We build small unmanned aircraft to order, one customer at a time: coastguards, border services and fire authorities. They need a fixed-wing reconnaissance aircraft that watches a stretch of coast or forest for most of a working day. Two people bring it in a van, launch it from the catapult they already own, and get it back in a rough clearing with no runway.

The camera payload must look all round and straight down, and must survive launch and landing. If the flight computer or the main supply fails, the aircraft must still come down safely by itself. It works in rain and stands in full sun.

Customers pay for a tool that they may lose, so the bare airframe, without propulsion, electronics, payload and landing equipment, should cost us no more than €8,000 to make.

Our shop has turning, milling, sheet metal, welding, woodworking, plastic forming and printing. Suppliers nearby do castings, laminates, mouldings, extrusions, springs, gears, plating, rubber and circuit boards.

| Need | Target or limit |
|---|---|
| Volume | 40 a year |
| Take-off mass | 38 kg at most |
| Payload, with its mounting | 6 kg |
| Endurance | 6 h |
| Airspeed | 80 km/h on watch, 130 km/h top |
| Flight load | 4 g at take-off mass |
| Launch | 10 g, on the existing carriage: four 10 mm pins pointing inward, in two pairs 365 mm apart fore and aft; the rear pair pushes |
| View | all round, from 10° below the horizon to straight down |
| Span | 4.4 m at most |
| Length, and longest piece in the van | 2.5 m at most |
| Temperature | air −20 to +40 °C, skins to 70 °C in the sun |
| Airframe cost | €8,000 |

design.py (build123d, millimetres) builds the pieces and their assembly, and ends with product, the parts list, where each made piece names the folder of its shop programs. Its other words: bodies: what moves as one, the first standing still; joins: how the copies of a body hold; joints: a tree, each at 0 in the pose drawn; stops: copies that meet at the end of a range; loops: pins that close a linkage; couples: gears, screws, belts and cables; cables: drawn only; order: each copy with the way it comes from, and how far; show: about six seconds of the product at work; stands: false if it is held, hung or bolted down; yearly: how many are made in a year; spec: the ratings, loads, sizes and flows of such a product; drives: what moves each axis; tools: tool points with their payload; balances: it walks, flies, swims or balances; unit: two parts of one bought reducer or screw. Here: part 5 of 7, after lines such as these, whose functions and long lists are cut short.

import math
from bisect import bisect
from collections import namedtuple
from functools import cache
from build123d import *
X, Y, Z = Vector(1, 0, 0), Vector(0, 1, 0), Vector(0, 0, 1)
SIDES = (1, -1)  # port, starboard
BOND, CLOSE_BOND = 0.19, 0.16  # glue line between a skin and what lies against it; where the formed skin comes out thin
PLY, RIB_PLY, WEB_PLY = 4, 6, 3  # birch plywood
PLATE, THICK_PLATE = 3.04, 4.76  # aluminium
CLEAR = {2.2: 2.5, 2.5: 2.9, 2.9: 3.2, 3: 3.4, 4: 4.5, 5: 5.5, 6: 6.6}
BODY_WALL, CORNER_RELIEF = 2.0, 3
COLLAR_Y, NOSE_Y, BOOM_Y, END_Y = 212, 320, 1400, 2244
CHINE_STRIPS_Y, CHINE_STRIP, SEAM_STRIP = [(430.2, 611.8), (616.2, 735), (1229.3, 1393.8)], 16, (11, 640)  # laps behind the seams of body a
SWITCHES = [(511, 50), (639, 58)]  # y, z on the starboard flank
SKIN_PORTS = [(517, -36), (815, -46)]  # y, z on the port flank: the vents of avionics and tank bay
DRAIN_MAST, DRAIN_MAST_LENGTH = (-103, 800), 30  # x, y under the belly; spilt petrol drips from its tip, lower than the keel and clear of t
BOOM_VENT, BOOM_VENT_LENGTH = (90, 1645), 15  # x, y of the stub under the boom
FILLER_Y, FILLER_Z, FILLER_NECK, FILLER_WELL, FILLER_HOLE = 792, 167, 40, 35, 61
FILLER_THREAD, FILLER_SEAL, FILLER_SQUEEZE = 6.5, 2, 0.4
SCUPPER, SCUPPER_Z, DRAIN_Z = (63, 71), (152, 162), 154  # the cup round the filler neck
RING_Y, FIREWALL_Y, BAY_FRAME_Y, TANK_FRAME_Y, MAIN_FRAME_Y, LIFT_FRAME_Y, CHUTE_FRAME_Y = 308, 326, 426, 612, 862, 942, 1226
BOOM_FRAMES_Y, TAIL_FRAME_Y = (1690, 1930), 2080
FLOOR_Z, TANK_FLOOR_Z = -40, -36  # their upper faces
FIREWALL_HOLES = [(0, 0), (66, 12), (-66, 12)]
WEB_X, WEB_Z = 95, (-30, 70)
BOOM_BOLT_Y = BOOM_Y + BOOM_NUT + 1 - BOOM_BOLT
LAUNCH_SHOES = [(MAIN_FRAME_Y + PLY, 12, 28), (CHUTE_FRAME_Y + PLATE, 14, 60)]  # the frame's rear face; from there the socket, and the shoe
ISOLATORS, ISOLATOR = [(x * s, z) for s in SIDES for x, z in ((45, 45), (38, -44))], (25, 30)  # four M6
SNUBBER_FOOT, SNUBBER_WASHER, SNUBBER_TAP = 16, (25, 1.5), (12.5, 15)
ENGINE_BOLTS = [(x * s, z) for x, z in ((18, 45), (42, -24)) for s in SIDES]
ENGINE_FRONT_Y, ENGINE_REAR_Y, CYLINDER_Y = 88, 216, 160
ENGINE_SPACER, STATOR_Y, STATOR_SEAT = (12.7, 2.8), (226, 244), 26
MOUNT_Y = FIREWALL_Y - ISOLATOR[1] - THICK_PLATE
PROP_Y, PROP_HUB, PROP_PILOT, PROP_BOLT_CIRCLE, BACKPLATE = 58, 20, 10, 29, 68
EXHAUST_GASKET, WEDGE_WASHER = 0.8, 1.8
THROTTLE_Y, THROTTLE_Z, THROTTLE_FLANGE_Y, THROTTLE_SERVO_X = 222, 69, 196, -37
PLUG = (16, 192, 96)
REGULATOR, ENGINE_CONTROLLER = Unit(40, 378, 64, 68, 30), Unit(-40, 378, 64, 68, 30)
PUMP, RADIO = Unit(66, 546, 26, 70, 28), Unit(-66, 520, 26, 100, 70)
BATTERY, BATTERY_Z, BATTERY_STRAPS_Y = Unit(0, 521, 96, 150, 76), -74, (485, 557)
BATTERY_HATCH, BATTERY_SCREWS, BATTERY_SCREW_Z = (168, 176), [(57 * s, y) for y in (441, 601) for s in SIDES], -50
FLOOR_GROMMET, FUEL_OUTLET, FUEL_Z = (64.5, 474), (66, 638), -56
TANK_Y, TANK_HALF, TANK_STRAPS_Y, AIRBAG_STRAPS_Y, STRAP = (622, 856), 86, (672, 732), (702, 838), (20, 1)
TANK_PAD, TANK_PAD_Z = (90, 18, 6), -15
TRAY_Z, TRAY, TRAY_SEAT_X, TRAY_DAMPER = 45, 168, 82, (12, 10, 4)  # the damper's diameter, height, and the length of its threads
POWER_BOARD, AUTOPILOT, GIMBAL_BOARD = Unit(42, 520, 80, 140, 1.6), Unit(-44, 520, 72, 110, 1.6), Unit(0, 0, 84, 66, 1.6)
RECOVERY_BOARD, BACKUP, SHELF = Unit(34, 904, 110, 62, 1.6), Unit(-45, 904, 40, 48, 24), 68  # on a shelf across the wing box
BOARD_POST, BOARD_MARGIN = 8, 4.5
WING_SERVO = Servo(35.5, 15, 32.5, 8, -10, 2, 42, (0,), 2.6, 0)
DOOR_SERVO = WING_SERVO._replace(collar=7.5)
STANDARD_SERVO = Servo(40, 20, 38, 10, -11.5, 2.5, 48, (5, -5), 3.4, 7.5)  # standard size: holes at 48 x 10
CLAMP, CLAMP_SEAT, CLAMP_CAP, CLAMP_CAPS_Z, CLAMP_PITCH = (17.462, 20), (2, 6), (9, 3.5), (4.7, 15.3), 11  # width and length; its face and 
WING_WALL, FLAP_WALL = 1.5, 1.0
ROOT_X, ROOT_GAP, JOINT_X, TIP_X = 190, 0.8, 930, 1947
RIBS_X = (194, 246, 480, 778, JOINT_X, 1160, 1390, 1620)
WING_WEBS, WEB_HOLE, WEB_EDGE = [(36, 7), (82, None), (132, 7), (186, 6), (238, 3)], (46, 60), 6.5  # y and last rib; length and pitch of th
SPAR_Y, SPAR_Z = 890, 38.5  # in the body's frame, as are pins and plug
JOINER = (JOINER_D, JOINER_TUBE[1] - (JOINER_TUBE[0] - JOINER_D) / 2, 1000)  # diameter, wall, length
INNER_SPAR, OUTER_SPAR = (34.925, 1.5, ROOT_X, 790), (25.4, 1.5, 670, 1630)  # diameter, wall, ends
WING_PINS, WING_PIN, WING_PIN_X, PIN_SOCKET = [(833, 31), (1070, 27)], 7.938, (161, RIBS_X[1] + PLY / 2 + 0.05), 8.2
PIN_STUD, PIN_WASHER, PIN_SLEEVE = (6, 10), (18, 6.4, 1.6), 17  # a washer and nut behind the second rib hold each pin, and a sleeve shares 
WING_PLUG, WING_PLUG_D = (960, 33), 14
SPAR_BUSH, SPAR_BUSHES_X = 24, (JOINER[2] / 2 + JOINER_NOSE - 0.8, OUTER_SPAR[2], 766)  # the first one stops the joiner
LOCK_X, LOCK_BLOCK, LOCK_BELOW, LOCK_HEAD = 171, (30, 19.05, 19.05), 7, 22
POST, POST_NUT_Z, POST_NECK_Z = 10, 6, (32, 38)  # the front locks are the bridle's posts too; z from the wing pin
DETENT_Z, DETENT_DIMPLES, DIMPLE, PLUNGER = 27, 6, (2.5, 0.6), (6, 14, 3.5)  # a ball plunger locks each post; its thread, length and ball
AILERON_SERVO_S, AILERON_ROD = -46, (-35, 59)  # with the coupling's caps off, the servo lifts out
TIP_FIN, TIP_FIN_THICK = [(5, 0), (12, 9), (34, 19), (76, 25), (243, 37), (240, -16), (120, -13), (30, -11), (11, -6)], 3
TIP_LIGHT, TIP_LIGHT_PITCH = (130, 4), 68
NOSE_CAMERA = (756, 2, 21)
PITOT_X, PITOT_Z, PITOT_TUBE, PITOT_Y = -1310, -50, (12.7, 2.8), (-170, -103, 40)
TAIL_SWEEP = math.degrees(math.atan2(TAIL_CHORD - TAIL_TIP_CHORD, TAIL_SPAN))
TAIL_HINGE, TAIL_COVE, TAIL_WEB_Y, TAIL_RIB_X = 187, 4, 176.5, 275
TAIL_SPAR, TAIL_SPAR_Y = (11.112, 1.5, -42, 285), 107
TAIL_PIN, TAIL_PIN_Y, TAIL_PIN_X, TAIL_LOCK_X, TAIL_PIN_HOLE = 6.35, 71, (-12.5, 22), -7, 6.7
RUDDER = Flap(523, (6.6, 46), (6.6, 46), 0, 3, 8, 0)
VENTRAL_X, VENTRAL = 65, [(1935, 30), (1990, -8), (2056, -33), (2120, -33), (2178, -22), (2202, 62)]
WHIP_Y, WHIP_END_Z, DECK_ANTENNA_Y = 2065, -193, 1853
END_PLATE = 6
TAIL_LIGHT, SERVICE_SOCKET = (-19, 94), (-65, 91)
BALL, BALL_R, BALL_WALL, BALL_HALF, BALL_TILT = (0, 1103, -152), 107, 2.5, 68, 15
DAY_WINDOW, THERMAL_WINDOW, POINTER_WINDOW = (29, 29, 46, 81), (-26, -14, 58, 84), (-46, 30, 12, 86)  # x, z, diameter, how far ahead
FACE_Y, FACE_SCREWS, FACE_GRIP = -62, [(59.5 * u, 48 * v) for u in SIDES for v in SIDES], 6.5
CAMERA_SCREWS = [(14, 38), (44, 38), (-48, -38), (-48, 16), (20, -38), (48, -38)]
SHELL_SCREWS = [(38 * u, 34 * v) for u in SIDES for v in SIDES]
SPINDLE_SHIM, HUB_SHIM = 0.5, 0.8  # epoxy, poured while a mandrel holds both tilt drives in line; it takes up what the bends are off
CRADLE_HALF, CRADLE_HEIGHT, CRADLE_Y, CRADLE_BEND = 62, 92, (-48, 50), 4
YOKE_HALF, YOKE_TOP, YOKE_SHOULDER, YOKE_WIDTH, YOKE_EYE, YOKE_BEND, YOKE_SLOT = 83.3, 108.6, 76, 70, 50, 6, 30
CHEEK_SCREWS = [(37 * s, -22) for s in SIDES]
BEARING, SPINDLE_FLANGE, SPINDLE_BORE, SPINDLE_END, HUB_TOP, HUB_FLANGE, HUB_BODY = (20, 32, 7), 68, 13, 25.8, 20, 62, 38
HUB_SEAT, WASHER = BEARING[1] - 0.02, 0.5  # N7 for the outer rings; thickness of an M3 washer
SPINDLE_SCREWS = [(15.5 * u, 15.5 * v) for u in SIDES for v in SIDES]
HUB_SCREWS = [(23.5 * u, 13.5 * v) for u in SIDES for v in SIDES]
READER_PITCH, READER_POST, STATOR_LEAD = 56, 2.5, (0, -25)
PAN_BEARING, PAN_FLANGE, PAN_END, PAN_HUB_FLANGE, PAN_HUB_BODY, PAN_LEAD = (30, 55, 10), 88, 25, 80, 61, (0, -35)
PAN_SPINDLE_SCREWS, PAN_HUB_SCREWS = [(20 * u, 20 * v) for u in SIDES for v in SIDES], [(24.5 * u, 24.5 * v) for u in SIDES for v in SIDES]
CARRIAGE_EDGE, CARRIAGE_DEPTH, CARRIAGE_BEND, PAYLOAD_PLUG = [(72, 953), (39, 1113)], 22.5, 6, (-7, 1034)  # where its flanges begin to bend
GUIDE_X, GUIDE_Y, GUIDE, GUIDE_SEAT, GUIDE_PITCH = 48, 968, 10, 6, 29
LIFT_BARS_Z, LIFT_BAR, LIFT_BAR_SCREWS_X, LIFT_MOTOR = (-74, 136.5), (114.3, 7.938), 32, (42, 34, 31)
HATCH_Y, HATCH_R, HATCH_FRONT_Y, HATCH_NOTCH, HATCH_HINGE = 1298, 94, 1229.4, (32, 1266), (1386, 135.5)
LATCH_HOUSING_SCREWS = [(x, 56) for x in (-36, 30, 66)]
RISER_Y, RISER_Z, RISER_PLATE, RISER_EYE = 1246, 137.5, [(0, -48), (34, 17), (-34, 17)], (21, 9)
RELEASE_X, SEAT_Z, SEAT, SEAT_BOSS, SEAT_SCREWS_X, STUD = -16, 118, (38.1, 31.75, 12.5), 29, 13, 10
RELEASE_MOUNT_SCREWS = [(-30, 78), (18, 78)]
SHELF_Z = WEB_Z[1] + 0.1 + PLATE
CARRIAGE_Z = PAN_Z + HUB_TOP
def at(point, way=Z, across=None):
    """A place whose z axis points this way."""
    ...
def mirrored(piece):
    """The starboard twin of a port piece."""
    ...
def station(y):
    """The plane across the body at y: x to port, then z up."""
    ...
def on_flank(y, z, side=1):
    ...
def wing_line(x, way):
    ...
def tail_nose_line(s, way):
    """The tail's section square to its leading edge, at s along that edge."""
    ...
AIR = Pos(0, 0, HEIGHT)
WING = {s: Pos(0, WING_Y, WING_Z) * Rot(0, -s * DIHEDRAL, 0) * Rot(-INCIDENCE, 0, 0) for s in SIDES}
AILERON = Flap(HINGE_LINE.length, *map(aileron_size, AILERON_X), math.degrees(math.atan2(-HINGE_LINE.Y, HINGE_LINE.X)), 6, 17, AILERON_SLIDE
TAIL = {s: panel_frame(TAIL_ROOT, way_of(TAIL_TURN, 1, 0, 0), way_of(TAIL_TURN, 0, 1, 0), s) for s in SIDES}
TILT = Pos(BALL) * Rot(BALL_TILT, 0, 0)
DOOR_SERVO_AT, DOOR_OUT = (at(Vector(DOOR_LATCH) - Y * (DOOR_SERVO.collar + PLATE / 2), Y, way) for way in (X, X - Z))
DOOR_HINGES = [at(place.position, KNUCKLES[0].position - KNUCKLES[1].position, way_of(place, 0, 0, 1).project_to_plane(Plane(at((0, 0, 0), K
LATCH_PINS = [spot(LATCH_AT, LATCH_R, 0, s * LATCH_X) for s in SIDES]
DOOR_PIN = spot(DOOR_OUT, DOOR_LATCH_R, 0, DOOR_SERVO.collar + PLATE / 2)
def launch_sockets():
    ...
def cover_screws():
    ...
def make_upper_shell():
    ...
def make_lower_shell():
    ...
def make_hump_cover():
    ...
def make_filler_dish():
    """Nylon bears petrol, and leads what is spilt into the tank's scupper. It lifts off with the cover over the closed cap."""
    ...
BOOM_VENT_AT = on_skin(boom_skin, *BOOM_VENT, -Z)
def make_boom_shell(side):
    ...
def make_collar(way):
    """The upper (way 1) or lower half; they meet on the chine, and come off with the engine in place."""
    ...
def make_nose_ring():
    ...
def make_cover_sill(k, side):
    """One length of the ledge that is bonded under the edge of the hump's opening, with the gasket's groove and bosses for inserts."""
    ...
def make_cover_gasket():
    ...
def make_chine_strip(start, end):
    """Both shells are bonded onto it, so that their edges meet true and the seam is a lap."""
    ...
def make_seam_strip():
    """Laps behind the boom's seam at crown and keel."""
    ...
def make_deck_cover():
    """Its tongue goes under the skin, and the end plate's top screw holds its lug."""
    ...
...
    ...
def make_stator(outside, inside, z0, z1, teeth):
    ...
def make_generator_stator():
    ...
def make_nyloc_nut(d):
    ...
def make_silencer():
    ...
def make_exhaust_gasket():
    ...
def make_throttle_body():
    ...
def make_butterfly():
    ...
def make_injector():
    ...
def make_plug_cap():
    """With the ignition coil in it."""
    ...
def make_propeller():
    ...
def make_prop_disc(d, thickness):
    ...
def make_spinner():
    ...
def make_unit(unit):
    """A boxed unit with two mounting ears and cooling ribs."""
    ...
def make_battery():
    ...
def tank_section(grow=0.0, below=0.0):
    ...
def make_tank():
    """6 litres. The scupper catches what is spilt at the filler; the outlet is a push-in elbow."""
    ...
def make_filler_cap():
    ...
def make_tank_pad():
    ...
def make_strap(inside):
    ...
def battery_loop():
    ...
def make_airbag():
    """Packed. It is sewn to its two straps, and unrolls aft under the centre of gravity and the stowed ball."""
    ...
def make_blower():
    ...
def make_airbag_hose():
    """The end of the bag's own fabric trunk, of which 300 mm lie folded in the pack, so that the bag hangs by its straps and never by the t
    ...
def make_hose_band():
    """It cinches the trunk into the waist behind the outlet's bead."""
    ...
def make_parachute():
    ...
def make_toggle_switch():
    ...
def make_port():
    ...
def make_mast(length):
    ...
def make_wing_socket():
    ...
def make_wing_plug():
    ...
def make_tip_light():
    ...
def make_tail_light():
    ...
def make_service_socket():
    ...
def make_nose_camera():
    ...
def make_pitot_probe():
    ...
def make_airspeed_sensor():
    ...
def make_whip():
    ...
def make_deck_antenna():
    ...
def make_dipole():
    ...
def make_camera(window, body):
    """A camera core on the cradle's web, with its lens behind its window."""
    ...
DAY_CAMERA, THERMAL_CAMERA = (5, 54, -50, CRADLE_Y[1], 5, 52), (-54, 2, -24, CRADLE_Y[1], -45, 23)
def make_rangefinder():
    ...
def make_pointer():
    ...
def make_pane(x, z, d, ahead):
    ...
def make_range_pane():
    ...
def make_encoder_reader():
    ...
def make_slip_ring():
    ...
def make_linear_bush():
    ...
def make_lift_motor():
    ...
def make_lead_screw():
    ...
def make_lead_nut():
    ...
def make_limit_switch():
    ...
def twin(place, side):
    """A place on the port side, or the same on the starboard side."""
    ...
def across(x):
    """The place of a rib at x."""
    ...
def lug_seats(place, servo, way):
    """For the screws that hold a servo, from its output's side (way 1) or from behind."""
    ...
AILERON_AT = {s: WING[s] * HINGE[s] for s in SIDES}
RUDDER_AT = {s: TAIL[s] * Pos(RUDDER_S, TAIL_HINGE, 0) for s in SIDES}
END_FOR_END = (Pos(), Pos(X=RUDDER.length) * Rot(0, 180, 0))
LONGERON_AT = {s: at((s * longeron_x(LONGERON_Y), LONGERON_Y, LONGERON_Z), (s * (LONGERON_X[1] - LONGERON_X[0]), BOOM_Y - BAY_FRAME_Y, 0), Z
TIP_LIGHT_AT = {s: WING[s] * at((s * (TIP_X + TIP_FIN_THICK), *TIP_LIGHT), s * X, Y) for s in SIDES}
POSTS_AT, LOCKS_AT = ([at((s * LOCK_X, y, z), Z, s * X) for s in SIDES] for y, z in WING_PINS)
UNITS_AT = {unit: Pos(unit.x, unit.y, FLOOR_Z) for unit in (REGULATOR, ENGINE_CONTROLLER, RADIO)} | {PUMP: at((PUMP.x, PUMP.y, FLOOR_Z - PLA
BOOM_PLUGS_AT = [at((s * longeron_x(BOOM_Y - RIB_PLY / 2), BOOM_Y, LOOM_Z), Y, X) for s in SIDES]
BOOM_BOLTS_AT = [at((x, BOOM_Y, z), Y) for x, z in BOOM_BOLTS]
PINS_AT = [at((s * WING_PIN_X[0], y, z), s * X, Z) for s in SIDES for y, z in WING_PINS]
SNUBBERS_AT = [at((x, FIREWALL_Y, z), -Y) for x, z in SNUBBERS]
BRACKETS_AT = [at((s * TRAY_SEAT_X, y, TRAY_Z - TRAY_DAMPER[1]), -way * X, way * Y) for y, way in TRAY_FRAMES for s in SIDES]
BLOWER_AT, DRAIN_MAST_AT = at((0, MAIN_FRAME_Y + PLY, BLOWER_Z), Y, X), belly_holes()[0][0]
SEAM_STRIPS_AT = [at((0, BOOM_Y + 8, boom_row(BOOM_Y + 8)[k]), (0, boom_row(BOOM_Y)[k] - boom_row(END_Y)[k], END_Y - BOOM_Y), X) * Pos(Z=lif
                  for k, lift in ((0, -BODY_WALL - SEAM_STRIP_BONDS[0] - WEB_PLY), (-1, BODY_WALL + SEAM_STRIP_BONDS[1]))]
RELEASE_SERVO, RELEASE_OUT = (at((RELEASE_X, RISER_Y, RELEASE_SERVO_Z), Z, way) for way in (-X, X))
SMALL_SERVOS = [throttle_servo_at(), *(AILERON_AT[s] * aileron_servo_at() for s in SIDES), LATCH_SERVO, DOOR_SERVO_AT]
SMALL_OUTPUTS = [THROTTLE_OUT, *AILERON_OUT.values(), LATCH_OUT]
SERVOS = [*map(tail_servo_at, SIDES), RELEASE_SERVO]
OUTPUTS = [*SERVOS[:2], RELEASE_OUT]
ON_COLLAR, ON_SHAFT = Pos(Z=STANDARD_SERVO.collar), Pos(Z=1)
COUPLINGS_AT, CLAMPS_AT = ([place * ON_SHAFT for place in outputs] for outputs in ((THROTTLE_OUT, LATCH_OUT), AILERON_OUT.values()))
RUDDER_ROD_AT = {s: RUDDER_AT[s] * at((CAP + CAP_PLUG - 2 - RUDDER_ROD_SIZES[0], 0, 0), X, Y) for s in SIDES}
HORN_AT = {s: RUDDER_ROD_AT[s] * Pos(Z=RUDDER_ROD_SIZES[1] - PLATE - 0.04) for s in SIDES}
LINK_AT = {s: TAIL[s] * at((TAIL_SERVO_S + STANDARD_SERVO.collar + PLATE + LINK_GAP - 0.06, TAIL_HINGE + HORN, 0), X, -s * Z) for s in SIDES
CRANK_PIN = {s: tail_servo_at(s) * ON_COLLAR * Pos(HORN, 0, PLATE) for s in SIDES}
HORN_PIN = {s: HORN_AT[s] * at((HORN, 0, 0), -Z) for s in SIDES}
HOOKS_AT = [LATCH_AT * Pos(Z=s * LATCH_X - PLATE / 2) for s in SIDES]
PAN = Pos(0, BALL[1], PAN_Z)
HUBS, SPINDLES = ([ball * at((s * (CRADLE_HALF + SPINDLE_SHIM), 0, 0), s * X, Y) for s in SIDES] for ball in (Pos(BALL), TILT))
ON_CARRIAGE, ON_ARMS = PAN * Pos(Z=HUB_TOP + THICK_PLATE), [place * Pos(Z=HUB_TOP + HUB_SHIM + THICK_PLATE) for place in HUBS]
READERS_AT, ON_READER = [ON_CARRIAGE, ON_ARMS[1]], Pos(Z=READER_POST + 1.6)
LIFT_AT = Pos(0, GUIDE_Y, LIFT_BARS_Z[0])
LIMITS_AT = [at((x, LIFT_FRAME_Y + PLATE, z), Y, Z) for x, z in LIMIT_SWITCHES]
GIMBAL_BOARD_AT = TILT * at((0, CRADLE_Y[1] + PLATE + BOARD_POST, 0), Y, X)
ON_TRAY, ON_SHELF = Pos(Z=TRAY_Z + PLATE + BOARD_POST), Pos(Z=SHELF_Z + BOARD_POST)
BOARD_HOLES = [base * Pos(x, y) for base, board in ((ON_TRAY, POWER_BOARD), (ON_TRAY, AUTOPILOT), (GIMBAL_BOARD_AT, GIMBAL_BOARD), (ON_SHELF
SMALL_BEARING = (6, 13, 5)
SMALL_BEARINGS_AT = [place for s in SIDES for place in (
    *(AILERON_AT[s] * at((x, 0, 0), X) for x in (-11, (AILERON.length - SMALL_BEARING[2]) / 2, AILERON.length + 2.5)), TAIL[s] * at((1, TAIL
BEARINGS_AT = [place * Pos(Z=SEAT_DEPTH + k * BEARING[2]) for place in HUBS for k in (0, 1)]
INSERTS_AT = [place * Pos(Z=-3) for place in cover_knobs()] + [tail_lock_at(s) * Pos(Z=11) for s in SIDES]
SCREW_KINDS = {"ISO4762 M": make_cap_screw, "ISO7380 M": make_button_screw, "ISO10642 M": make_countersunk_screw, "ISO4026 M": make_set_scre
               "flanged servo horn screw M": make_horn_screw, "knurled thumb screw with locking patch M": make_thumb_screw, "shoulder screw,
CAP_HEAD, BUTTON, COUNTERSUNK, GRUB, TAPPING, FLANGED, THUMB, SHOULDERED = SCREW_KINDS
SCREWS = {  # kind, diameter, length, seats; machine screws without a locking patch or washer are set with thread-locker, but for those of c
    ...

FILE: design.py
    "Bay cover screw": (TAPPING, 2.2, 9.5, [WING[s] * twin(place, s) for s in SIDES for place in bay_screws()]),
    "Tip screw": (TAPPING, 2.9, 13, [TIP_LIGHT_AT[s] * Pos(u * TIP_LIGHT_PITCH / 2, 0, 2.5) for s in SIDES for u in SIDES]),
    "Tail servo screw": (TAPPING, 2.9, 9.5, [seat for place in SERVOS[:2] for seat in lug_seats(place, STANDARD_SERVO, -1)]),
    "Horn screw": (FLANGED, 3, 6, [place * ON_COLLAR * Pos(Z=PLATE) for place in (*OUTPUTS, DOOR_OUT)] + [place * at((0, 0, 0), -Z) for place in (*HORN_AT.values(), HOOKS_AT[1])]),
    "Link screw": (SHOULDERED, 3, 3, [*CRANK_PIN.values(), *HORN_PIN.values()]),
    "Tail lock": (THUMB, 4, 12, [tail_lock_at(s) * Pos(Z=TAIL_PIN_SIZES[3] / 2 + 12) for s in SIDES]),
    "Latch servo screw": (TAPPING, 2.2, 9.5, [seat for place in SMALL_SERVOS[3:] for seat in lug_seats(place, WING_SERVO, -1)]),
    "Latch housing screw": (CAP_HEAD, 3, 8, [at((x, CHUTE_FRAME_Y - 5, z), -Y) for x, z in LATCH_HOUSING_SCREWS]),
    "Release servo screw": (TAPPING, 2.9, 9.5, lug_seats(RELEASE_SERVO, STANDARD_SERVO, 1)),
    "Release mount screw": (TAPPING, 2.9, 9.5, [at((x, CHUTE_FRAME_Y, z), -Y) for x, z in RELEASE_MOUNT_SCREWS]),
    "Seat screw": (CAP_HEAD, 5, 12, [at((s * SEAT_SCREWS_X, CHUTE_FRAME_Y, SEAT_Z + SEAT[2] / 2), -Y) for s in SIDES]),
    "Riser screw": (BUTTON, 5, 12, [Pos(0, RISER_Y, RISER_Z + THICK_PLATE)]),
    "Lift bar screw": (CAP_HEAD, 4, 10, [at((x, LIFT_FRAME_Y, z), -Y) for x, z in lift_bar_screws()]),
    "Lift motor screw": (CAP_HEAD, 3, 12, [LIFT_AT * at((x, y, -LIFT_BAR[1]), -Z) for x, y in motor_screws()]),
    "Limit switch screw": (BUTTON, 3, 8, [place * Pos(Z=5) for place in LIMITS_AT]),
    "Guide bush screw": (CAP_HEAD, 4, 10, [at((x, y, CARRIAGE_Z - 6), -Z) for x, y in guide_screws()]),
    "Lead nut screw": (CAP_HEAD, 3, 8, [at((0, GUIDE_Y + s * 10, CARRIAGE_Z - 3.5), -Z) for s in SIDES]),
    "Pan hub screw": (BUTTON, 4, 8, [ON_CARRIAGE * Pos(x, y) for x, y in PAN_HUB_SCREWS]),
    "Hub screw": (CAP_HEAD, 3, 10, [place * Pos(x, y, WASHER) for place in ON_ARMS for x, y in HUB_SCREWS]),
    "Pan spindle screw": (COUNTERSUNK, 4, 10, [PAN * at((x, y, -THICK_PLATE), -Z) for x, y in PAN_SPINDLE_SCREWS]),
    "Tilt spindle screw": (BUTTON, 3, 8, [place * at((x, y, -SPINDLE_SHIM - PLATE - WASHER), -Z) for place in SPINDLES for x, y in SPINDLE_SCREWS]),
    "Reader screw": (CAP_HEAD, 2.5, 8, [place * ON_READER * Pos(s * READER_PITCH / 2, 0) for place in READERS_AT for s in SIDES]),
    "Cheek screw": (CAP_HEAD, 3, 8, [Pos(BALL) * at((s * (YOKE_HALF + THICK_PLATE + 4), y, z), s * X) for s in SIDES for y, z in CHEEK_SCREWS]),
    "Shell screw": (BUTTON, 3, 6, [TILT * at((s * (CRADLE_HALF + 3), y, z), s * X) for s in SIDES for y, z in SHELL_SCREWS]),
    "Face screw": (TAPPING, 2.2, 13, [TILT * at((x, FACE_Y - FACE_GRIP, z), -Y) for x, z in FACE_SCREWS]),
    "Camera screw": (CAP_HEAD, 3, 8, [TILT * at((x, CRADLE_Y[1] + PLATE, z), Y) for x, z in CAMERA_SCREWS]),
}


def seats(name):
    return [AIR * place for place in SCREWS[name][3]]


def screw(name):
    kind, d, length, _ = SCREWS[name]
    return SCREW_KINDS[kind](d, length)


if __name__ == "__main__":
    assembly = Compound(children=[
        AIR * make_lower_shell(),  # Lower shell-1
        AIR * make_upper_shell(),  # Upper shell-1
        AIR * make_hump_cover(),  # Hump cover-1
        AIR * make_filler_dish(),  # Filler dish-1
        AIR * make_cover_sill(0, 1),  # Port front sill-1
        AIR * make_cover_sill(0, -1),  # Starboard front sill-1
        AIR * make_cover_sill(1, 1),  # Port middle sill-1
        AIR * make_cover_sill(1, -1),  # Starboard middle sill-1
        AIR * make_cover_sill(2, 1),  # Port rear sill-1
        AIR * make_cover_sill(2, -1),  # Starboard rear sill-1
        AIR * make_cover_gasket(),  # Cover gasket-1
        AIR * make_chine_strip(*CHINE_STRIPS_Y[0]),  # Port front chine strip-1
        AIR * make_chine_strip(*CHINE_STRIPS_Y[1]),  # Port middle chine strip-1
        AIR * make_chine_strip(*CHINE_STRIPS_Y[2]),  # Port rear chine strip-1
        AIR * mirrored(make_chine_strip(*CHINE_STRIPS_Y[0])),  # Starboard front chine strip-1
        AIR * mirrored(make_chine_strip(*CHINE_STRIPS_Y[1])),  # Starboard middle chine strip-1
        AIR * mirrored(make_chine_strip(*CHINE_STRIPS_Y[2])),  # Starboard rear chine strip-1
        AIR * make_battery_hatch(),  # Battery hatch-1
        AIR * make_collar(1),  # Upper collar-1
        AIR * make_collar(-1),  # Lower collar-1
        AIR * make_nose_ring(),  # Nose ring-1
        AIR * make_hatch(),  # Hatch-1
        AIR * make_container(),  # Container-1
        AIR * make_hatch_gasket(),  # Hatch gasket-1
        *[AIR * place * make_bridle_seal() for place in bridle_slots()],  # Bridle seal
        AIR * make_hatch_hinge(),  # Hatch hinge-1
        AIR * make_airbag_door(),  # Airbag door-1
        AIR * make_door_frame(),  # Door frame-1
        *[AIR * place * Pos(Z=-15) * make_dowel(2, 30) for place in DOOR_HINGES],  # Door hinge pin
        AIR * DOOR_OUT * make_servo_output(DOOR_SERVO),  # Door servo output-1
        AIR * DOOR_OUT * ON_COLLAR * make_hook(*DOOR_HOOK),  # Door hook-1
        AIR * make_boom_shell(1),  # Port boom shell-1
        AIR * make_boom_shell(-1),  # Starboard boom shell-1
        *[AIR * place * make_seam_strip() for place in SEAM_STRIPS_AT],  # Seam strip
        AIR * make_deck_cover(),  # Deck cover-1
        AIR * make_end_frame(),  # End frame-1
        AIR * make_end_plate(),  # End plate-1
        AIR * make_ventral_fin(),  # Port ventral fin-1
        AIR * mirrored(make_ventral_fin()),  # Starboard ventral fin-1

        AIR * frame_at(FIREWALL_Y, PLATE) * make_firewall(),  # Firewall-1
        AIR * frame_at(BAY_FRAME_Y, PLY) * make_bay_frame(),  # Bay frame-1
        AIR * frame_at(TANK_FRAME_Y, PLY) * make_tank_frame(),  # Tank frame-1
        AIR * frame_at(MAIN_FRAME_Y, PLY) * make_main_frame(),  # Main frame-1
        AIR * frame_at(LIFT_FRAME_Y, PLATE) * make_lift_frame(),  # Lift frame-1
        AIR * frame_at(CHUTE_FRAME_Y, PLATE) * make_chute_frame(),  # Chute frame-1
        AIR * frame_at(BOOM_Y - RIB_PLY, RIB_PLY) * make_joint_frame(),  # Joint frame-1
        AIR * frame_at(BOOM_Y, RIB_PLY) * make_boom_front_frame(),  # Front boom frame-1
        AIR * frame_at(BOOM_FRAMES_Y[0], PLY) * make_boom_frame(BOOM_FRAMES_Y[0]),  # Middle boom frame-1
        AIR * frame_at(BOOM_FRAMES_Y[1], PLY) * make_boom_frame(BOOM_FRAMES_Y[1]),  # Rear boom frame-1
        AIR * frame_at(TAIL_FRAME_Y, PLY) * make_tail_frame(),  # Tail frame-1
        AIR * Pos(Z=FLOOR_Z) * make_nose_floor(),  # Nose floor-1
        AIR * Pos(Z=FLOOR_Z) * make_bay_floor(),  # Bay floor-1
        AIR * Pos(Z=TANK_FLOOR_Z) * make_tank_floor(),  # Tank floor-1
        AIR * Pos(Z=SHELF_Z - PLATE) * make_shelf(),  # Shelf-1
        *[AIR * LONGERON_AT[s] * make_longeron() for s in SIDES],  # Longeron
        *[AIR * across(s * WEB_X) * make_wing_box_web() for s in SIDES],  # Wing box web
        *[AIR * across(s * (ROOT_X - RIB_PLY / 2)) * make_shoulder_rib() for s in SIDES],  # Shoulder rib
        AIR * at((-ROOT_X, SPAR_Y, SPAR_Z), X) * make_tube(*INNER_SPAR[:2], 2 * ROOT_X),  # Joiner sleeve-1
        AIR * at((-JOINER[2] / 2, SPAR_Y, SPAR_Z), X) * make_tube(*JOINER),  # Joiner-1
        *[AIR * at((s * JOINER[2] / 2, SPAR_Y, SPAR_Z), s * X) * make_joiner_nose() for s in SIDES],  # Joiner nose
        AIR * make_bridle_block(),  # Port bridle block-1
        AIR * mirrored(make_bridle_block()),  # Starboard bridle block-1
        *[AIR * place * Pos(Z=POST_NUT_Z) * make_hex(16, 8.4, POST) for place in POSTS_AT],  # Bridle nut
        *[AIR * place * Pos(Z=POST_NECK_Z[0]) * make_thimble() for place in POSTS_AT],  # Bridle thimble
        *[AIR * place * make_bridle_post() for place in POSTS_AT],  # Bridle post
        *[AIR * place * at((PLUNGER_X - LOCK_X, 0, DETENT_Z), X) * make_plunger() for place in POSTS_AT],  # Post plunger
        *[AIR * place * make_lock_block() for place in LOCKS_AT],  # Lock block
        *[AIR * place * Pos(Z=LOCK_BLOCK[2] - LOCK_BELOW) * make_ring(12, 6, 0, 5) for place in LOCKS_AT],  # Lock washer
        *[AIR * place * make_wing_lock() for place in LOCKS_AT],  # Wing lock
        *[AIR * at((s * ROOT_X, *WING_PLUG), s * X) * make_wing_socket() for s in SIDES],  # Wing socket
        AIR * make_launch_shoe(*LAUNCH_SHOES[0]),  # Port front launch shoe-1
        AIR * mirrored(make_launch_shoe(*LAUNCH_SHOES[0])),  # Starboard front launch shoe-1
        AIR * make_launch_shoe(*LAUNCH_SHOES[1]),  # Port rear launch shoe-1
        AIR * mirrored(make_launch_shoe(*LAUNCH_SHOES[1])),  # Starboard rear launch shoe-1

        *[AIR * place * make_launch_socket() for place in launch_sockets()],  # Launch socket
        *[AIR * place * make_boom_spigot() for place in BOOM_BOLTS_AT],  # Boom spigot
        *[AIR * place * make_boom_nut() for place in BOOM_BOLTS_AT],  # Boom nut
        *[AIR * place * Pos(Z=BOOM_BOLT_Y - BOOM_Y) * make_tube(*BOOM_SLEEVE_SIZES) for place in BOOM_BOLTS_AT],  # Boom bolt sleeve
        *[AIR * place * make_boom_socket() for place in BOOM_PLUGS_AT],  # Boom socket
        *[AIR * place * make_boom_plug() for place in BOOM_PLUGS_AT],  # Boom plug
        *[AIR * place * make_ring(5, 4, -6, 0) for place in INSERTS_AT],  # Insert
        *[AIR * place * Pos(Z=-3) * make_ring(4, 3, -4, 0) for place in cover_screws()],  # Sill insert
        *[AIR * Pos(x, y, FLOOR_Z) * make_clinch_nut() for x, y in BATTERY_SCREWS],  # Clinch nut

        AIR * make_engine(),  # Engine-1
        AIR * make_crankshaft(),  # Crankshaft-1
        AIR * at((0, 0, 0), Y, X) * make_generator_stator(),  # Generator stator-1
        AIR * at((0, 0, 0), Y, X) * make_generator_rotor(),  # Generator rotor-1
        AIR * at((0, 255, 0), Y) * make_nyloc_nut(10),  # Generator nut-1
        AIR * make_silencer(),  # Silencer-1
        AIR * at((-42, CYLINDER_Y, 60), -X, Y) * make_exhaust_gasket(),  # Exhaust gasket-1
        *[place * make_ring(9, 5.4, -WEDGE_WASHER, 0) for place in seats("Silencer screw")],  # Silencer washer
        AIR * make_throttle_body(),  # Throttle body-1
        AIR * Pos(0, THROTTLE_Y, THROTTLE_Z) * make_butterfly(),  # Butterfly-1
        AIR * at((8, THROTTLE_FLANGE_Y + 11, THROTTLE_Z + 2), X) * make_injector(),  # Injector-1
        AIR * Pos(PLUG) * make_plug_cap(),  # Plug cap-1
        AIR * make_crankcase_fairing(),  # Crankcase fairing-1
        AIR * Pos(Y=PROP_Y) * make_propeller(),  # Propeller-1
        AIR * at((0, PROP_Y + PROP_HUB / 2, 0), Y, X) * make_prop_disc(BACKPLATE, 4),  # Spinner backplate-1
        AIR * at((0, PROP_Y - PROP_HUB / 2, 0), -Y, X) * make_prop_disc(42, 3),  # Propeller washer-1
        AIR * make_spinner(),  # Spinner-1
        AIR * frame_at(MOUNT_Y, THICK_PLATE) * make_engine_mount(),  # Engine mount-1
        *[AIR * at((x, FIREWALL_Y, z), -Y) * make_isolator() for x, z in ISOLATORS],  # Isolator
        *[AIR * place * make_snubber_post() for place in SNUBBERS_AT],  # Snubber post
        *[AIR * place * Pos(Z=ISOLATOR[1]) * make_snubber_bush() for place in SNUBBERS_AT],  # Snubber bush
        *[AIR * place * Pos(Z=SNUBBER_STOPS[1]) * make_ring(SNUBBER_WASHER[0], 6.4, 0, SNUBBER_WASHER[1]) for place in SNUBBERS_AT],  # Snubber washer
        *[AIR * place * make_grommet() for place in (*(at((x, FIREWALL_Y, z), Y) for x, z in FIREWALL_HOLES), Pos(*FLOOR_GROMMET, FLOOR_Z - PLATE))],  # Grommet
        *[AIR * at((x, ENGINE_REAR_Y, z), Y) * make_spar(*ENGINE_SPACER, ENGINE_REAR_Y, MOUNT_Y) for x, z in ENGINE_BOLTS],  # Engine spacer

        AIR * UNITS_AT[REGULATOR] * make_unit(REGULATOR),  # Regulator-1
        AIR * UNITS_AT[ENGINE_CONTROLLER] * make_unit(ENGINE_CONTROLLER),  # Engine controller-1
        AIR * UNITS_AT[PUMP] * make_unit(PUMP),  # Fuel pump-1
        AIR * UNITS_AT[RADIO] * make_unit(RADIO),  # Radio-1
        AIR * Pos(BATTERY.x, BATTERY.y, BATTERY_Z) * make_battery(),  # Battery-1
        *[AIR * station(y).location * Pos(0, BATTERY_Z) * make_strap(battery_loop()) for y in BATTERY_STRAPS_Y],  # Battery strap
        *[AIR * place * make_tray_bracket() for place in BRACKETS_AT],  # Tray bracket
        *[AIR * Pos(x, y, TRAY_Z - TRAY_DAMPER[1]) * make_tray_damper() for x, y in TRAY_SEATS],  # Tray damper
        AIR * Pos(Z=TRAY_Z) * make_tray(),  # Tray-1
        *[AIR * place * Pos(Z=-BOARD_POST) * make_hex(5.5, BOARD_POST, 3, 3) for place in BOARD_HOLES],  # Board post
        AIR * ON_TRAY * Pos(POWER_BOARD.x, POWER_BOARD.y) * make_board(POWER_BOARD),  # Power board-1
        AIR * ON_TRAY * Pos(AUTOPILOT.x, AUTOPILOT.y) * make_board(AUTOPILOT),  # Autopilot board-1
        AIR * ON_SHELF * Pos(RECOVERY_BOARD.x, RECOVERY_BOARD.y) * make_board(RECOVERY_BOARD),  # Recovery board-1
        AIR * UNITS_AT[BACKUP] * make_unit(BACKUP),  # Backup battery-1
        AIR * make_tank(),  # Tank-1
        AIR * Pos(0, FILLER_Y, FILLER_Z) * make_filler_cap(),  # Filler cap-1
        AIR * Pos(0, FILLER_Y, FILLER_Z + FILLER_THREAD) * make_ring(FILLER_NECK - 1, 32, 0, FILLER_SEAL),  # Filler seal-1
        AIR * Pos(0, FILLER_Y, SCUPPER_Z[1]) * make_ring(*SCUPPER[::-1], 0, FILLER_Z - BODY_WALL - SCUPPER_Z[1] + 1.2),  # Scupper seal-1
        *[AIR * at((0, y, TANK_PAD_Z), -s * Y, X) * make_tank_pad() for y, s in zip(TANK_Y, SIDES)],  # Tank pad
        *[AIR * station(y).location * make_strap(tank_section(0, PLY)) for y in TANK_STRAPS_Y],  # Tank strap
        *[AIR * station(y).location * make_strap(tank_section(0, PLY)) for y in AIRBAG_STRAPS_Y],  # Airbag strap
        AIR * make_airbag(),  # Airbag-1
        AIR * BLOWER_AT * make_blower(),  # Airbag blower-1
        AIR * BLOWER_AT * make_airbag_hose(),  # Airbag hose-1
        AIR * BLOWER_AT * make_hose_band(),  # Hose band-1
        *[AIR * on_flank(y, z, -1) * make_toggle_switch() for y, z in SWITCHES],  # Switch
        *[AIR * on_flank(y, z, -1) * Pos(Z=BOND / 3) * make_hex(10, 3, 6) for y, z in SWITCHES],  # Switch nut
        *[AIR * on_flank(y, z) * make_port() for y, z in SKIN_PORTS],  # Skin port
        AIR * DRAIN_MAST_AT * make_mast(DRAIN_MAST_LENGTH),  # Drain mast-1
        AIR * BOOM_VENT_AT * make_mast(BOOM_VENT_LENGTH),  # Boom vent-1
        AIR * at((TAIL_LIGHT[0], END_Y + END_PLATE, TAIL_LIGHT[1]), Y) * make_tail_light(),  # Tail light-1
        AIR * at((SERVICE_SOCKET[0], END_Y + END_PLATE, SERVICE_SOCKET[1]), Y, X) * make_service_socket(),  # Service socket-1
        AIR * make_whip(),  # Whip antenna-1
        AIR * make_deck_antenna(),  # Deck antenna-1
        *[AIR * Pos(s * VENTRAL_X, WHIP_Y, -24) * make_dipole() for s in SIDES],  # Dipole

        AIR * make_parachute(),  # Parachute-1
        AIR * at((-20, *HATCH_HINGE), X) * make_dowel(2, 40),  # Hatch hinge pin-1
        *[AIR * at(pin - 7 * way, way) * make_dowel(4, 14) for pin, way in zip((*LATCH_PINS, DOOR_PIN), (X, X, Y))],  # Latch pin
        AIR * make_latch_housing(),  # Latch housing-1
        AIR * HOOKS_AT[1] * Pos(Z=0.24) * make_torque_rod(*LATCH_ROD_SIZES),  # Latch rod-1
        *[AIR * place * make_hook(*LATCH_HOOK) for place in HOOKS_AT],  # Latch hook
        AIR * make_release_mount(),  # Release mount-1
        AIR * RELEASE_OUT * ON_COLLAR * make_release_arm(),  # Release arm-1
        AIR * Pos(0, RISER_Y, SEAT_Z) * make_release_seat(),  # Release seat-1
        AIR * Pos(0, RISER_Y, SEAT_Z) * make_riser_stud(),  # Riser stud-1
        AIR * Pos(0, RISER_Y, RISER_Z) * make_riser_plate(),  # Riser plate-1

        *[AIR * place * make_servo_case(WING_SERVO) for place in SMALL_SERVOS],  # Slim servo
        *[AIR * place * make_servo_output(WING_SERVO) for place in SMALL_OUTPUTS],  # Slim servo output
        *[AIR * place * make_coupling() for place in COUPLINGS_AT],  # Coupling
        *[AIR * place * make_aileron_coupling() for place in CLAMPS_AT],  # Aileron coupling
        *[AIR * place * Pos(Z=z) * make_coupling_cap() for place in CLAMPS_AT for z in CLAMP_CAPS_Z],  # Coupling cap
        *[AIR * place * make_servo_case(STANDARD_SERVO) for place in SERVOS],  # Servo
        *[AIR * place * make_servo_output(STANDARD_SERVO) for place in OUTPUTS],  # Servo output
        *[AIR * place * make_bearing_ring(SMALL_BEARING, True) for place in SMALL_BEARINGS_AT],  # Hinge bearing outer ring
        *[AIR * place * make_bearing_ring(SMALL_BEARING, False) for place in SMALL_BEARINGS_AT],  # Hinge bearing inner ring

        AIR * WING[1] * make_inner_skin(1, 1),  # Port inner upper skin-1
        AIR * WING[1] * make_inner_skin(-1, 1),  # Port inner lower skin-1
        AIR * WING[1] * make_outer_skin(1, 1),  # Port outer upper skin-1
        AIR * WING[1] * make_outer_skin(-1, 1),  # Port outer lower skin-1
        AIR * WING[-1] * make_inner_skin(1, -1),  # Starboard inner upper skin-1
        AIR * WING[-1] * make_inner_skin(-1, -1),  # Starboard inner lower skin-1
        AIR * WING[-1] * make_outer_skin(1, -1),  # Starboard outer upper skin-1
        AIR * WING[-1] * make_outer_skin(-1, -1),  # Starboard outer lower skin-1
        AIR * WING[1] * make_splice(1, 1),  # Port upper splice-1
        AIR * WING[1] * make_splice(-1, 1),  # Port lower splice-1
        AIR * WING[-1] * make_splice(1, -1),  # Starboard upper splice-1
        AIR * WING[-1] * make_splice(-1, -1),  # Starboard lower splice-1
        *[AIR * WING[s] * across(s * RIBS_X[0]) * make_rib(RIBS_X[0]) for s in SIDES],  # Rib A
        *[AIR * WING[s] * across(s * RIBS_X[1]) * make_rib(RIBS_X[1]) for s in SIDES],  # Rib B
        *[AIR * WING[s] * across(s * RIBS_X[2]) * make_rib(RIBS_X[2]) for s in SIDES],  # Rib C
        *[AIR * WING[s] * across(s * RIBS_X[3]) * make_rib(RIBS_X[3]) for s in SIDES],  # Rib D
        *[AIR * WING[s] * across(s * RIBS_X[4]) * make_rib(RIBS_X[4]) for s in SIDES],  # Rib E
        *[AIR * WING[s] * across(s * RIBS_X[5]) * make_rib(RIBS_X[5]) for s in SIDES],  # Rib F
        *[AIR * WING[s] * across(s * RIBS_X[6]) * make_rib(RIBS_X[6]) for s in SIDES],  # Rib G
        *[AIR * WING[s] * across(s * RIBS_X[7]) * make_rib(RIBS_X[7]) for s in SIDES],  # Rib H
        *[AIR * WING[s] * rear_web_at(s) * make_rear_web() for s in SIDES],  # Rear web
        *[AIR * WING[s] * wing_web_at(s, WING_WEBS[0][0]) * make_wing_web(*WING_WEBS[0]) for s in SIDES],  # Web A
        *[AIR * WING[s] * wing_web_at(s, WING_WEBS[1][0]) * make_wing_web(*WING_WEBS[1]) for s in SIDES],  # Web B
        *[AIR * WING[s] * wing_web_at(s, WING_WEBS[2][0]) * make_wing_web(*WING_WEBS[2]) for s in SIDES],  # Web C
        *[AIR * WING[s] * wing_web_at(s, WING_WEBS[3][0]) * make_wing_web(*WING_WEBS[3]) for s in SIDES],  # Web D
        *[AIR * WING[s] * wing_web_at(s, WING_WEBS[4][0]) * make_wing_web(*WING_WEBS[4]) for s in SIDES],  # Web E
        AIR * WING[1] * make_nose_strip(wing_line, *WING_STRIPS[0], WING_WALL),  # Port inner nose strip-1
        AIR * WING[1] * make_nose_strip(wing_line, *WING_STRIPS[1], WING_WALL),  # Port outer nose strip-1
        AIR * WING[-1] * mirrored(make_nose_strip(wing_line, *WING_STRIPS[0], WING_WALL)),  # Starboard inner nose strip-1
        AIR * WING[-1] * mirrored(make_nose_strip(wing_line, *WING_STRIPS[1], WING_WALL)),  # Starboard outer nose strip-1
        *[AIR * at((s * INNER_SPAR[2], SPAR_Y, SPAR_Z), s * X) * make_spar(*INNER_SPAR) for s in SIDES],  # Inner spar
        *[AIR * at((s * OUTER_SPAR[2], SPAR_Y, SPAR_Z), s * X) * make_spar(*OUTER_SPAR) for s in SIDES],  # Outer spar
        *[AIR * at((s * x, SPAR_Y, SPAR_Z), s * X) * make_spar_bush() for s in SIDES for x in SPAR_BUSHES_X],  # Spar bush
        *[AIR * place * make_wing_pin() for place in PINS_AT],  # Wing pin
        *[AIR * place * Pos(Z=PIN_SLEEVE_X[0] - WING_PIN_X[0]) * make_pin_sleeve() for place in PINS_AT],  # Pin sleeve
        *[AIR * place * Pos(Z=WING_PIN_SIZES[1]) * make_ring(*PIN_WASHER[:2], 0, PIN_WASHER[2]) for place in PINS_AT],  # Pin washer
        *[AIR * place * Pos(Z=WING_PIN_SIZES[1] + PIN_WASHER[2]) * make_nyloc_nut(PIN_STUD[0]) for place in PINS_AT],  # Pin nut
        *[AIR * at((s * ROOT_X, *WING_PLUG), s * X) * make_wing_plug() for s in SIDES],  # Wing plug
        AIR * WING[1] * make_servo_bay(),  # Port servo bay-1
        AIR * WING[-1] * mirrored(make_servo_bay()),  # Starboard servo bay-1
        AIR * WING[1] * make_bay_cover(),  # Port bay cover-1
        AIR * WING[-1] * mirrored(make_bay_cover()),  # Starboard bay cover-1
        AIR * WING[1] * make_tip_rib(),  # Port tip rib-1
        AIR * WING[-1] * mirrored(make_tip_rib()),  # Starboard tip rib-1
        *[AIR * WING[s] * across(s * (TIP_X + TIP_FIN_THICK / 2)) * make_tip_fin() for s in SIDES],  # Tip fin
        *[AIR * TIP_LIGHT_AT[s] * make_tip_light() for s in SIDES],  # Tip light
        AIR * WING[1] * make_camera_pod(),  # Camera pod-1
        AIR * WING[1] * at(Vector(NOSE_CAMERA) + Z, -Y) * make_nose_camera(),  # Pilot camera-1
        AIR * WING[-1] * make_pitot_pod(),  # Pitot pod-1
        AIR * WING[-1] * at((PITOT_X, PITOT_Y[1], PITOT_Z), Y) * make_spar(*PITOT_TUBE, *PITOT_Y[1:]),  # Pitot boom-1
        AIR * WING[-1] * at((PITOT_X, PITOT_Y[1], PITOT_Z), -Y, Z) * make_pitot_probe(),  # Pitot probe-1
        AIR * WING[-1] * Pos(PITOT_X, PITOT_Y[2], PITOT_Z) * make_airspeed_sensor(),  # Airspeed sensor-1

        *[AIR * AILERON_AT[s] * make_flap_skin(AILERON, 1) for s in SIDES],  # Aileron skin A
        *[AIR * AILERON_AT[s] * make_flap_skin(AILERON, -1) for s in SIDES],  # Aileron skin B
        *[AIR * AILERON_AT[s] * make_flap_strip(AILERON, *flap_strip_ends(AILERON)[0]) for s in SIDES],  # Inner aileron strip
        *[AIR * AILERON_AT[s] * make_flap_strip(AILERON, *flap_strip_ends(AILERON)[1]) for s in SIDES],  # Outer aileron strip
        AIR * AILERON_AT[1] * make_root_cap(AILERON, -Z),  # Port aileron root cap-1
        AIR * AILERON_AT[-1] * make_root_cap(AILERON, Z),  # Starboard aileron root cap-1
        *[AIR * AILERON_AT[s] * make_tip_cap(AILERON) for s in SIDES],  # Aileron tip cap
        *[AIR * AILERON_AT[s] * make_hinge_rib(AILERON) for s in SIDES],  # Aileron hinge rib
        AIR * AILERON_AT[1] * Pos(X=AILERON.length / 2) * make_aileron_hanger(1),  # Port aileron hanger-1
        AIR * AILERON_AT[-1] * Pos(X=AILERON.length / 2) * make_aileron_hanger(-1),  # Starboard aileron hanger-1
        *[AIR * AILERON_AT[s] * at((x, 0, 0), X) * make_dowel(AILERON.pin, 24) for s in SIDES for x in (AILERON.length / 2 - 12, tip_pin_s(AILERON))],  # Aileron pin
        *[AIR * AILERON_AT[s] * at((AILERON_ROD[0], 0, 0), X, s * Z) * make_torque_rod(*AILERON_ROD_SIZES) for s in SIDES],  # Aileron rod

        AIR * make_tail_block(),  # Port tail block-1
        AIR * mirrored(make_tail_block()),  # Starboard tail block-1
        AIR * make_tail_root(),  # Port tail root-1
        AIR * mirrored(make_tail_root()),  # Starboard tail root-1
        *[AIR * TAIL[s] * make_tail_skin(1) for s in SIDES],  # Tail skin A
        *[AIR * TAIL[s] * make_tail_skin(-1) for s in SIDES],  # Tail skin B
        *[AIR * TAIL[s] * make_tail_root_rib() for s in SIDES],  # Tail root rib
        *[AIR * TAIL[s] * across(TAIL_RIB_X) * make_tail_rib() for s in SIDES],  # Tail rib
        *[AIR * TAIL[s] * make_tail_tip() for s in SIDES],  # Tail tip
        *[AIR * TAIL[s] * at((0, TAIL_WEB_Y, 0), -Y, X) * make_tail_web() for s in SIDES],  # Tail web
        *[AIR * TAIL[s] * Rot(0, 0, TAIL_SWEEP) * make_nose_strip(tail_nose_line, *TAIL_STRIP, FLAP_WALL) for s in SIDES],  # Tail nose strip
        *[AIR * TAIL[s] * at((0, TAIL_SPAR_Y, 0), -X) * make_tail_sleeve() for s in SIDES],  # Tail sleeve
        *[AIR * TAIL[s] * at((TAIL_SPAR[2], TAIL_SPAR_Y, 0), X) * make_spar(*TAIL_SPAR) for s in SIDES],  # Tail spar
        *[AIR * TAIL[s] * at((TAIL_PIN_X[0], TAIL_PIN_Y, 0), X) * make_tail_pin() for s in SIDES],  # Tail pin
        *[AIR * RUDDER_AT[s] * over * make_flap_skin(RUDDER, 1) for s in SIDES for over in END_FOR_END],  # Ruddervator skin
        *[AIR * RUDDER_AT[s] * over * make_flap_strip(RUDDER, *flap_strip_ends(RUDDER)[0]) for s in SIDES for over in END_FOR_END],  # Ruddervator strip
        *[AIR * RUDDER_AT[s] * make_root_cap(RUDDER, -Y) for s in SIDES],  # Ruddervator root cap
        *[AIR * RUDDER_AT[s] * make_tip_cap(RUDDER) for s in SIDES],  # Ruddervator tip cap
        *[AIR * RUDDER_AT[s] * make_hinge_rib(RUDDER) for s in SIDES],  # Ruddervator hinge rib
        *[AIR * RUDDER_AT[s] * Pos(X=RUDDER.length / 2) * make_rudder_hanger() for s in SIDES],  # Ruddervator hanger
        *[AIR * RUDDER_AT[s] * at((x, 0, 0), X) * make_dowel(RUDDER.pin, 22) for s in SIDES for x in (RUDDER.length / 2 - 11, tip_pin_s(RUDDER))],  # Ruddervator pin
        *[AIR * RUDDER_ROD_AT[s] * make_torque_rod(*RUDDER_ROD_SIZES) for s in SIDES],  # Ruddervator rod
        *[AIR * place * make_horn() for place in (*(place * ON_COLLAR for place in OUTPUTS[:2]), *HORN_AT.values())],  # Horn
        *[AIR * LINK_AT[s] * make_link() for s in SIDES],  # Link

        AIR * LIFT_AT * make_lift_bar(-1),  # Lower lift bar-1
        AIR * Pos(0, GUIDE_Y, LIFT_BARS_Z[1]) * make_lift_bar(1),  # Upper lift bar-1
        *[AIR * LIFT_AT * Pos(s * GUIDE_X, 0, -GUIDE_SEAT) * make_dowel(GUIDE, LIFT_BARS_Z[1] - LIFT_BARS_Z[0] + 2 * GUIDE_SEAT) for s in SIDES],  # Guide rod
        AIR * LIFT_AT * make_lift_motor(),  # Lift motor-1
        AIR * LIFT_AT * make_lead_screw(),  # Lead screw-1
        AIR * Pos(0, GUIDE_Y, LIFT_BARS_Z[1]) * make_ring(8.04, 6.02, 0, 6),  # Lead screw bush-1
        AIR * Pos(0, GUIDE_Y, CARRIAGE_Z) * make_lead_nut(),  # Lead nut-1
        *[AIR * Pos(s * GUIDE_X, GUIDE_Y, CARRIAGE_Z) * make_linear_bush() for s in SIDES],  # Guide bush
        *[AIR * place * make_limit_switch() for place in LIMITS_AT],  # Limit switch
        AIR * Pos(Z=CARRIAGE_Z) * make_carriage(),  # Carriage-1
        AIR * Pos(*PAYLOAD_PLUG, CARRIAGE_Z + THICK_PLATE) * make_payload_plug(),  # Payload plug-1
        AIR * PAN * make_hub(*PAN_HUB),  # Pan hub-1
        AIR * PAN * make_spindle(*PAN_SPINDLE),  # Pan spindle-1
        AIR * PAN * make_locknut(PAN_BEARING[0], PAN_END),  # Pan locknut-1

        AIR * PAN * Pos(Z=PAN_SEAT) * make_bearing_ring(PAN_BEARING, True),  # Pan bearing outer ring-1
        AIR * PAN * Pos(Z=PAN_SEAT) * make_bearing_ring(PAN_BEARING, False),  # Pan bearing inner ring-1
        AIR * PAN * make_stator(80, PAN_HUB_BODY + 0.05, 6.5, 15.5, 18),  # Pan stator-1
        AIR * PAN * make_ring(PAN_FLANGE, 81, 3, 15),  # Pan rotor-1
        *[AIR * place * make_hub(*TILT_HUB) for place in HUBS],  # Hub
        *[AIR * place * Pos(Z=HUB_TOP) * make_shim(HUB_FLANGE, 33, HUB_SHIM, [(CLEAR[3], HUB_SCREWS), (5, [STATOR_LEAD])]) for place in HUBS],  # Hub shim
        *[AIR * place * make_spindle(*TILT_SPINDLE) for place in SPINDLES],  # Spindle
        *[AIR * place * Pos(Z=-SPINDLE_SHIM) * make_shim(56, SPINDLE_BORE + 0.5, SPINDLE_SHIM, [(CLEAR[3], SPINDLE_SCREWS)]) for place in SPINDLES],  # Spindle shim
        *[AIR * place * make_locknut(BEARING[0], SPINDLE_END) for place in SPINDLES],  # Locknut
        *[AIR * place * make_ring(SPINDLE_BORE - 0.05, 11, -PLATE - SPINDLE_SHIM, SPINDLE_END) for place in SPINDLES],  # Spindle liner
        *[place * Pos(Z=-WASHER) * make_ring(7, 3.2, 0, WASHER) for place in seats("Tilt spindle screw")],  # Spindle washer
        *[place * Pos(Z=-WASHER) * make_ring(7, 3.2, 0, WASHER) for place in seats("Hub screw")],  # Hub washer
        *[AIR * place * make_ring(4.95, 3, 15.5, HUB_TOP) for place in (PAN * Pos(PAN_LEAD), HUBS[0] * Pos(STATOR_LEAD), PAN * Pos(*PAN_LEAD, THICK_PLATE))],  # Lead bush
        *[AIR * place * make_bearing_ring(BEARING, True) for place in BEARINGS_AT],  # Gimbal bearing outer ring
        *[AIR * place * make_bearing_ring(BEARING, False) for place in BEARINGS_AT],  # Gimbal bearing inner ring
        AIR * HUBS[0] * make_stator(60, HUB_BODY + 0.05, 5.5, 15.5, 12),  # Gimbal stator-1
        AIR * SPINDLES[0] * make_ring(SPINDLE_FLANGE, 61, 3, 15),  # Gimbal rotor-1
        *[AIR * place * make_ring(22, SPINDLE_BORE, 0, 1.5) for place in (PAN * Pos(Z=PAN_END), SPINDLES[1] * Pos(Z=SPINDLE_END))],  # Encoder ring
        *[AIR * place * make_encoder_reader() for place in READERS_AT],  # Encoder reader
        AIR * ON_CARRIAGE * ON_READER * make_slip_ring(),  # Slip ring-1
        AIR * Pos(BALL) * make_yoke(),  # Yoke-1
        *[AIR * Pos(BALL) * Rot(0, 0, angle) * make_cheek() for angle in (0, 180)],  # Cheek
        AIR * TILT * make_cradle(),  # Cradle-1
        AIR * TILT * make_ball_shell(-1),  # Front ball shell-1
        AIR * TILT * make_ball_shell(1),  # Rear ball shell-1
        AIR * TILT * make_ball_face(),  # Ball face-1
        AIR * TILT * make_camera(DAY_WINDOW, DAY_CAMERA),  # Day camera-1
        AIR * TILT * make_camera(THERMAL_WINDOW, THERMAL_CAMERA),  # Thermal camera-1
        AIR * TILT * make_rangefinder(),  # Rangefinder-1
        AIR * TILT * make_pointer(),  # Laser pointer-1
        AIR * TILT * make_pane(*DAY_WINDOW),  # Day window-1
        AIR * TILT * make_pane(*THERMAL_WINDOW),  # Thermal window-1
        AIR * TILT * make_pane(*POINTER_WINDOW),  # Pointer window-1
        AIR * TILT * make_range_pane(),  # Rangefinder window-1
        AIR * GIMBAL_BOARD_AT * at((0, 0, GIMBAL_BOARD.height), -Z, X) * make_board(GIMBAL_BOARD),  # Gimbal board-1

        *[place * screw("Collar screw") for place in seats("Collar screw")],  # Collar screw
        *[place * screw("End plate screw") for place in seats("End plate screw")],  # End plate screw
        *[place * screw("Cover knob") for place in seats("Cover knob")],  # Cover knob
        *[place * screw("Cover screw") for place in seats("Cover screw")],  # Cover screw
        *[place * screw("Battery hatch screw") for place in seats("Battery hatch screw")],  # Battery hatch screw
        *[place * screw("Boom bolt") for place in seats("Boom bolt")],  # Boom bolt
        *[place * screw("Firewall screw") for place in seats("Firewall screw")],  # Firewall screw
        *[place * screw("Mount screw") for place in seats("Mount screw")],  # Mount screw
        *[place * screw("Snubber screw") for place in seats("Snubber screw")],  # Snubber screw
        *[place * screw("Stator screw") for place in seats("Stator screw")],  # Stator screw
        *[place * screw("Engine screw") for place in seats("Engine screw")],  # Engine screw
        *[place * screw("Silencer screw") for place in seats("Silencer screw")],  # Silencer screw
        *[place * screw("Throttle body screw") for place in seats("Throttle body screw")],  # Throttle body screw
        *[place * screw("Throttle servo screw") for place in seats("Throttle servo screw")],  # Throttle servo screw
        *[place * screw("Fairing screw") for place in seats("Fairing screw")],  # Fairing screw
        *[place * screw("Propeller bolt") for place in seats("Propeller bolt")],  # Propeller bolt
        *[place * screw("Spinner screw") for place in seats("Spinner screw")],  # Spinner screw
        *[place * screw("Unit screw") for place in seats("Unit screw")],  # Unit screw
        *[place * screw("Bracket screw") for place in seats("Bracket screw")],  # Bracket screw
        *[place * screw("Tray screw") for place in seats("Tray screw")],  # Tray screw
        *[place * screw("Board screw") for place in seats("Board screw")],  # Board screw
        *[place * screw("Coupling screw") for place in seats("Coupling screw")],  # Coupling screw
        *[place * screw("Clamp screw") for place in seats("Clamp screw")],  # Clamp screw
        *[place * screw("Bay cover screw") for place in seats("Bay cover screw")],  # Bay cover screw
        *[place * screw("Tip screw") for place in seats("Tip screw")],  # Tip screw
        *[place * screw("Tail servo screw") for place in seats("Tail servo screw")],  # Tail servo screw
        *[place * screw("Horn screw") for place in seats("Horn screw")],  # Horn screw
        *[place * screw("Link screw") for place in seats("Link screw")],  # Link screw
        *[place * screw("Tail lock") for place in seats("Tail lock")],  # Tail lock
        *[place * screw("Latch servo screw") for place in seats("Latch servo screw")],  # Latch servo screw
        *[place * screw("Latch housing screw") for place in seats("Latch housing screw")],  # Latch housing screw
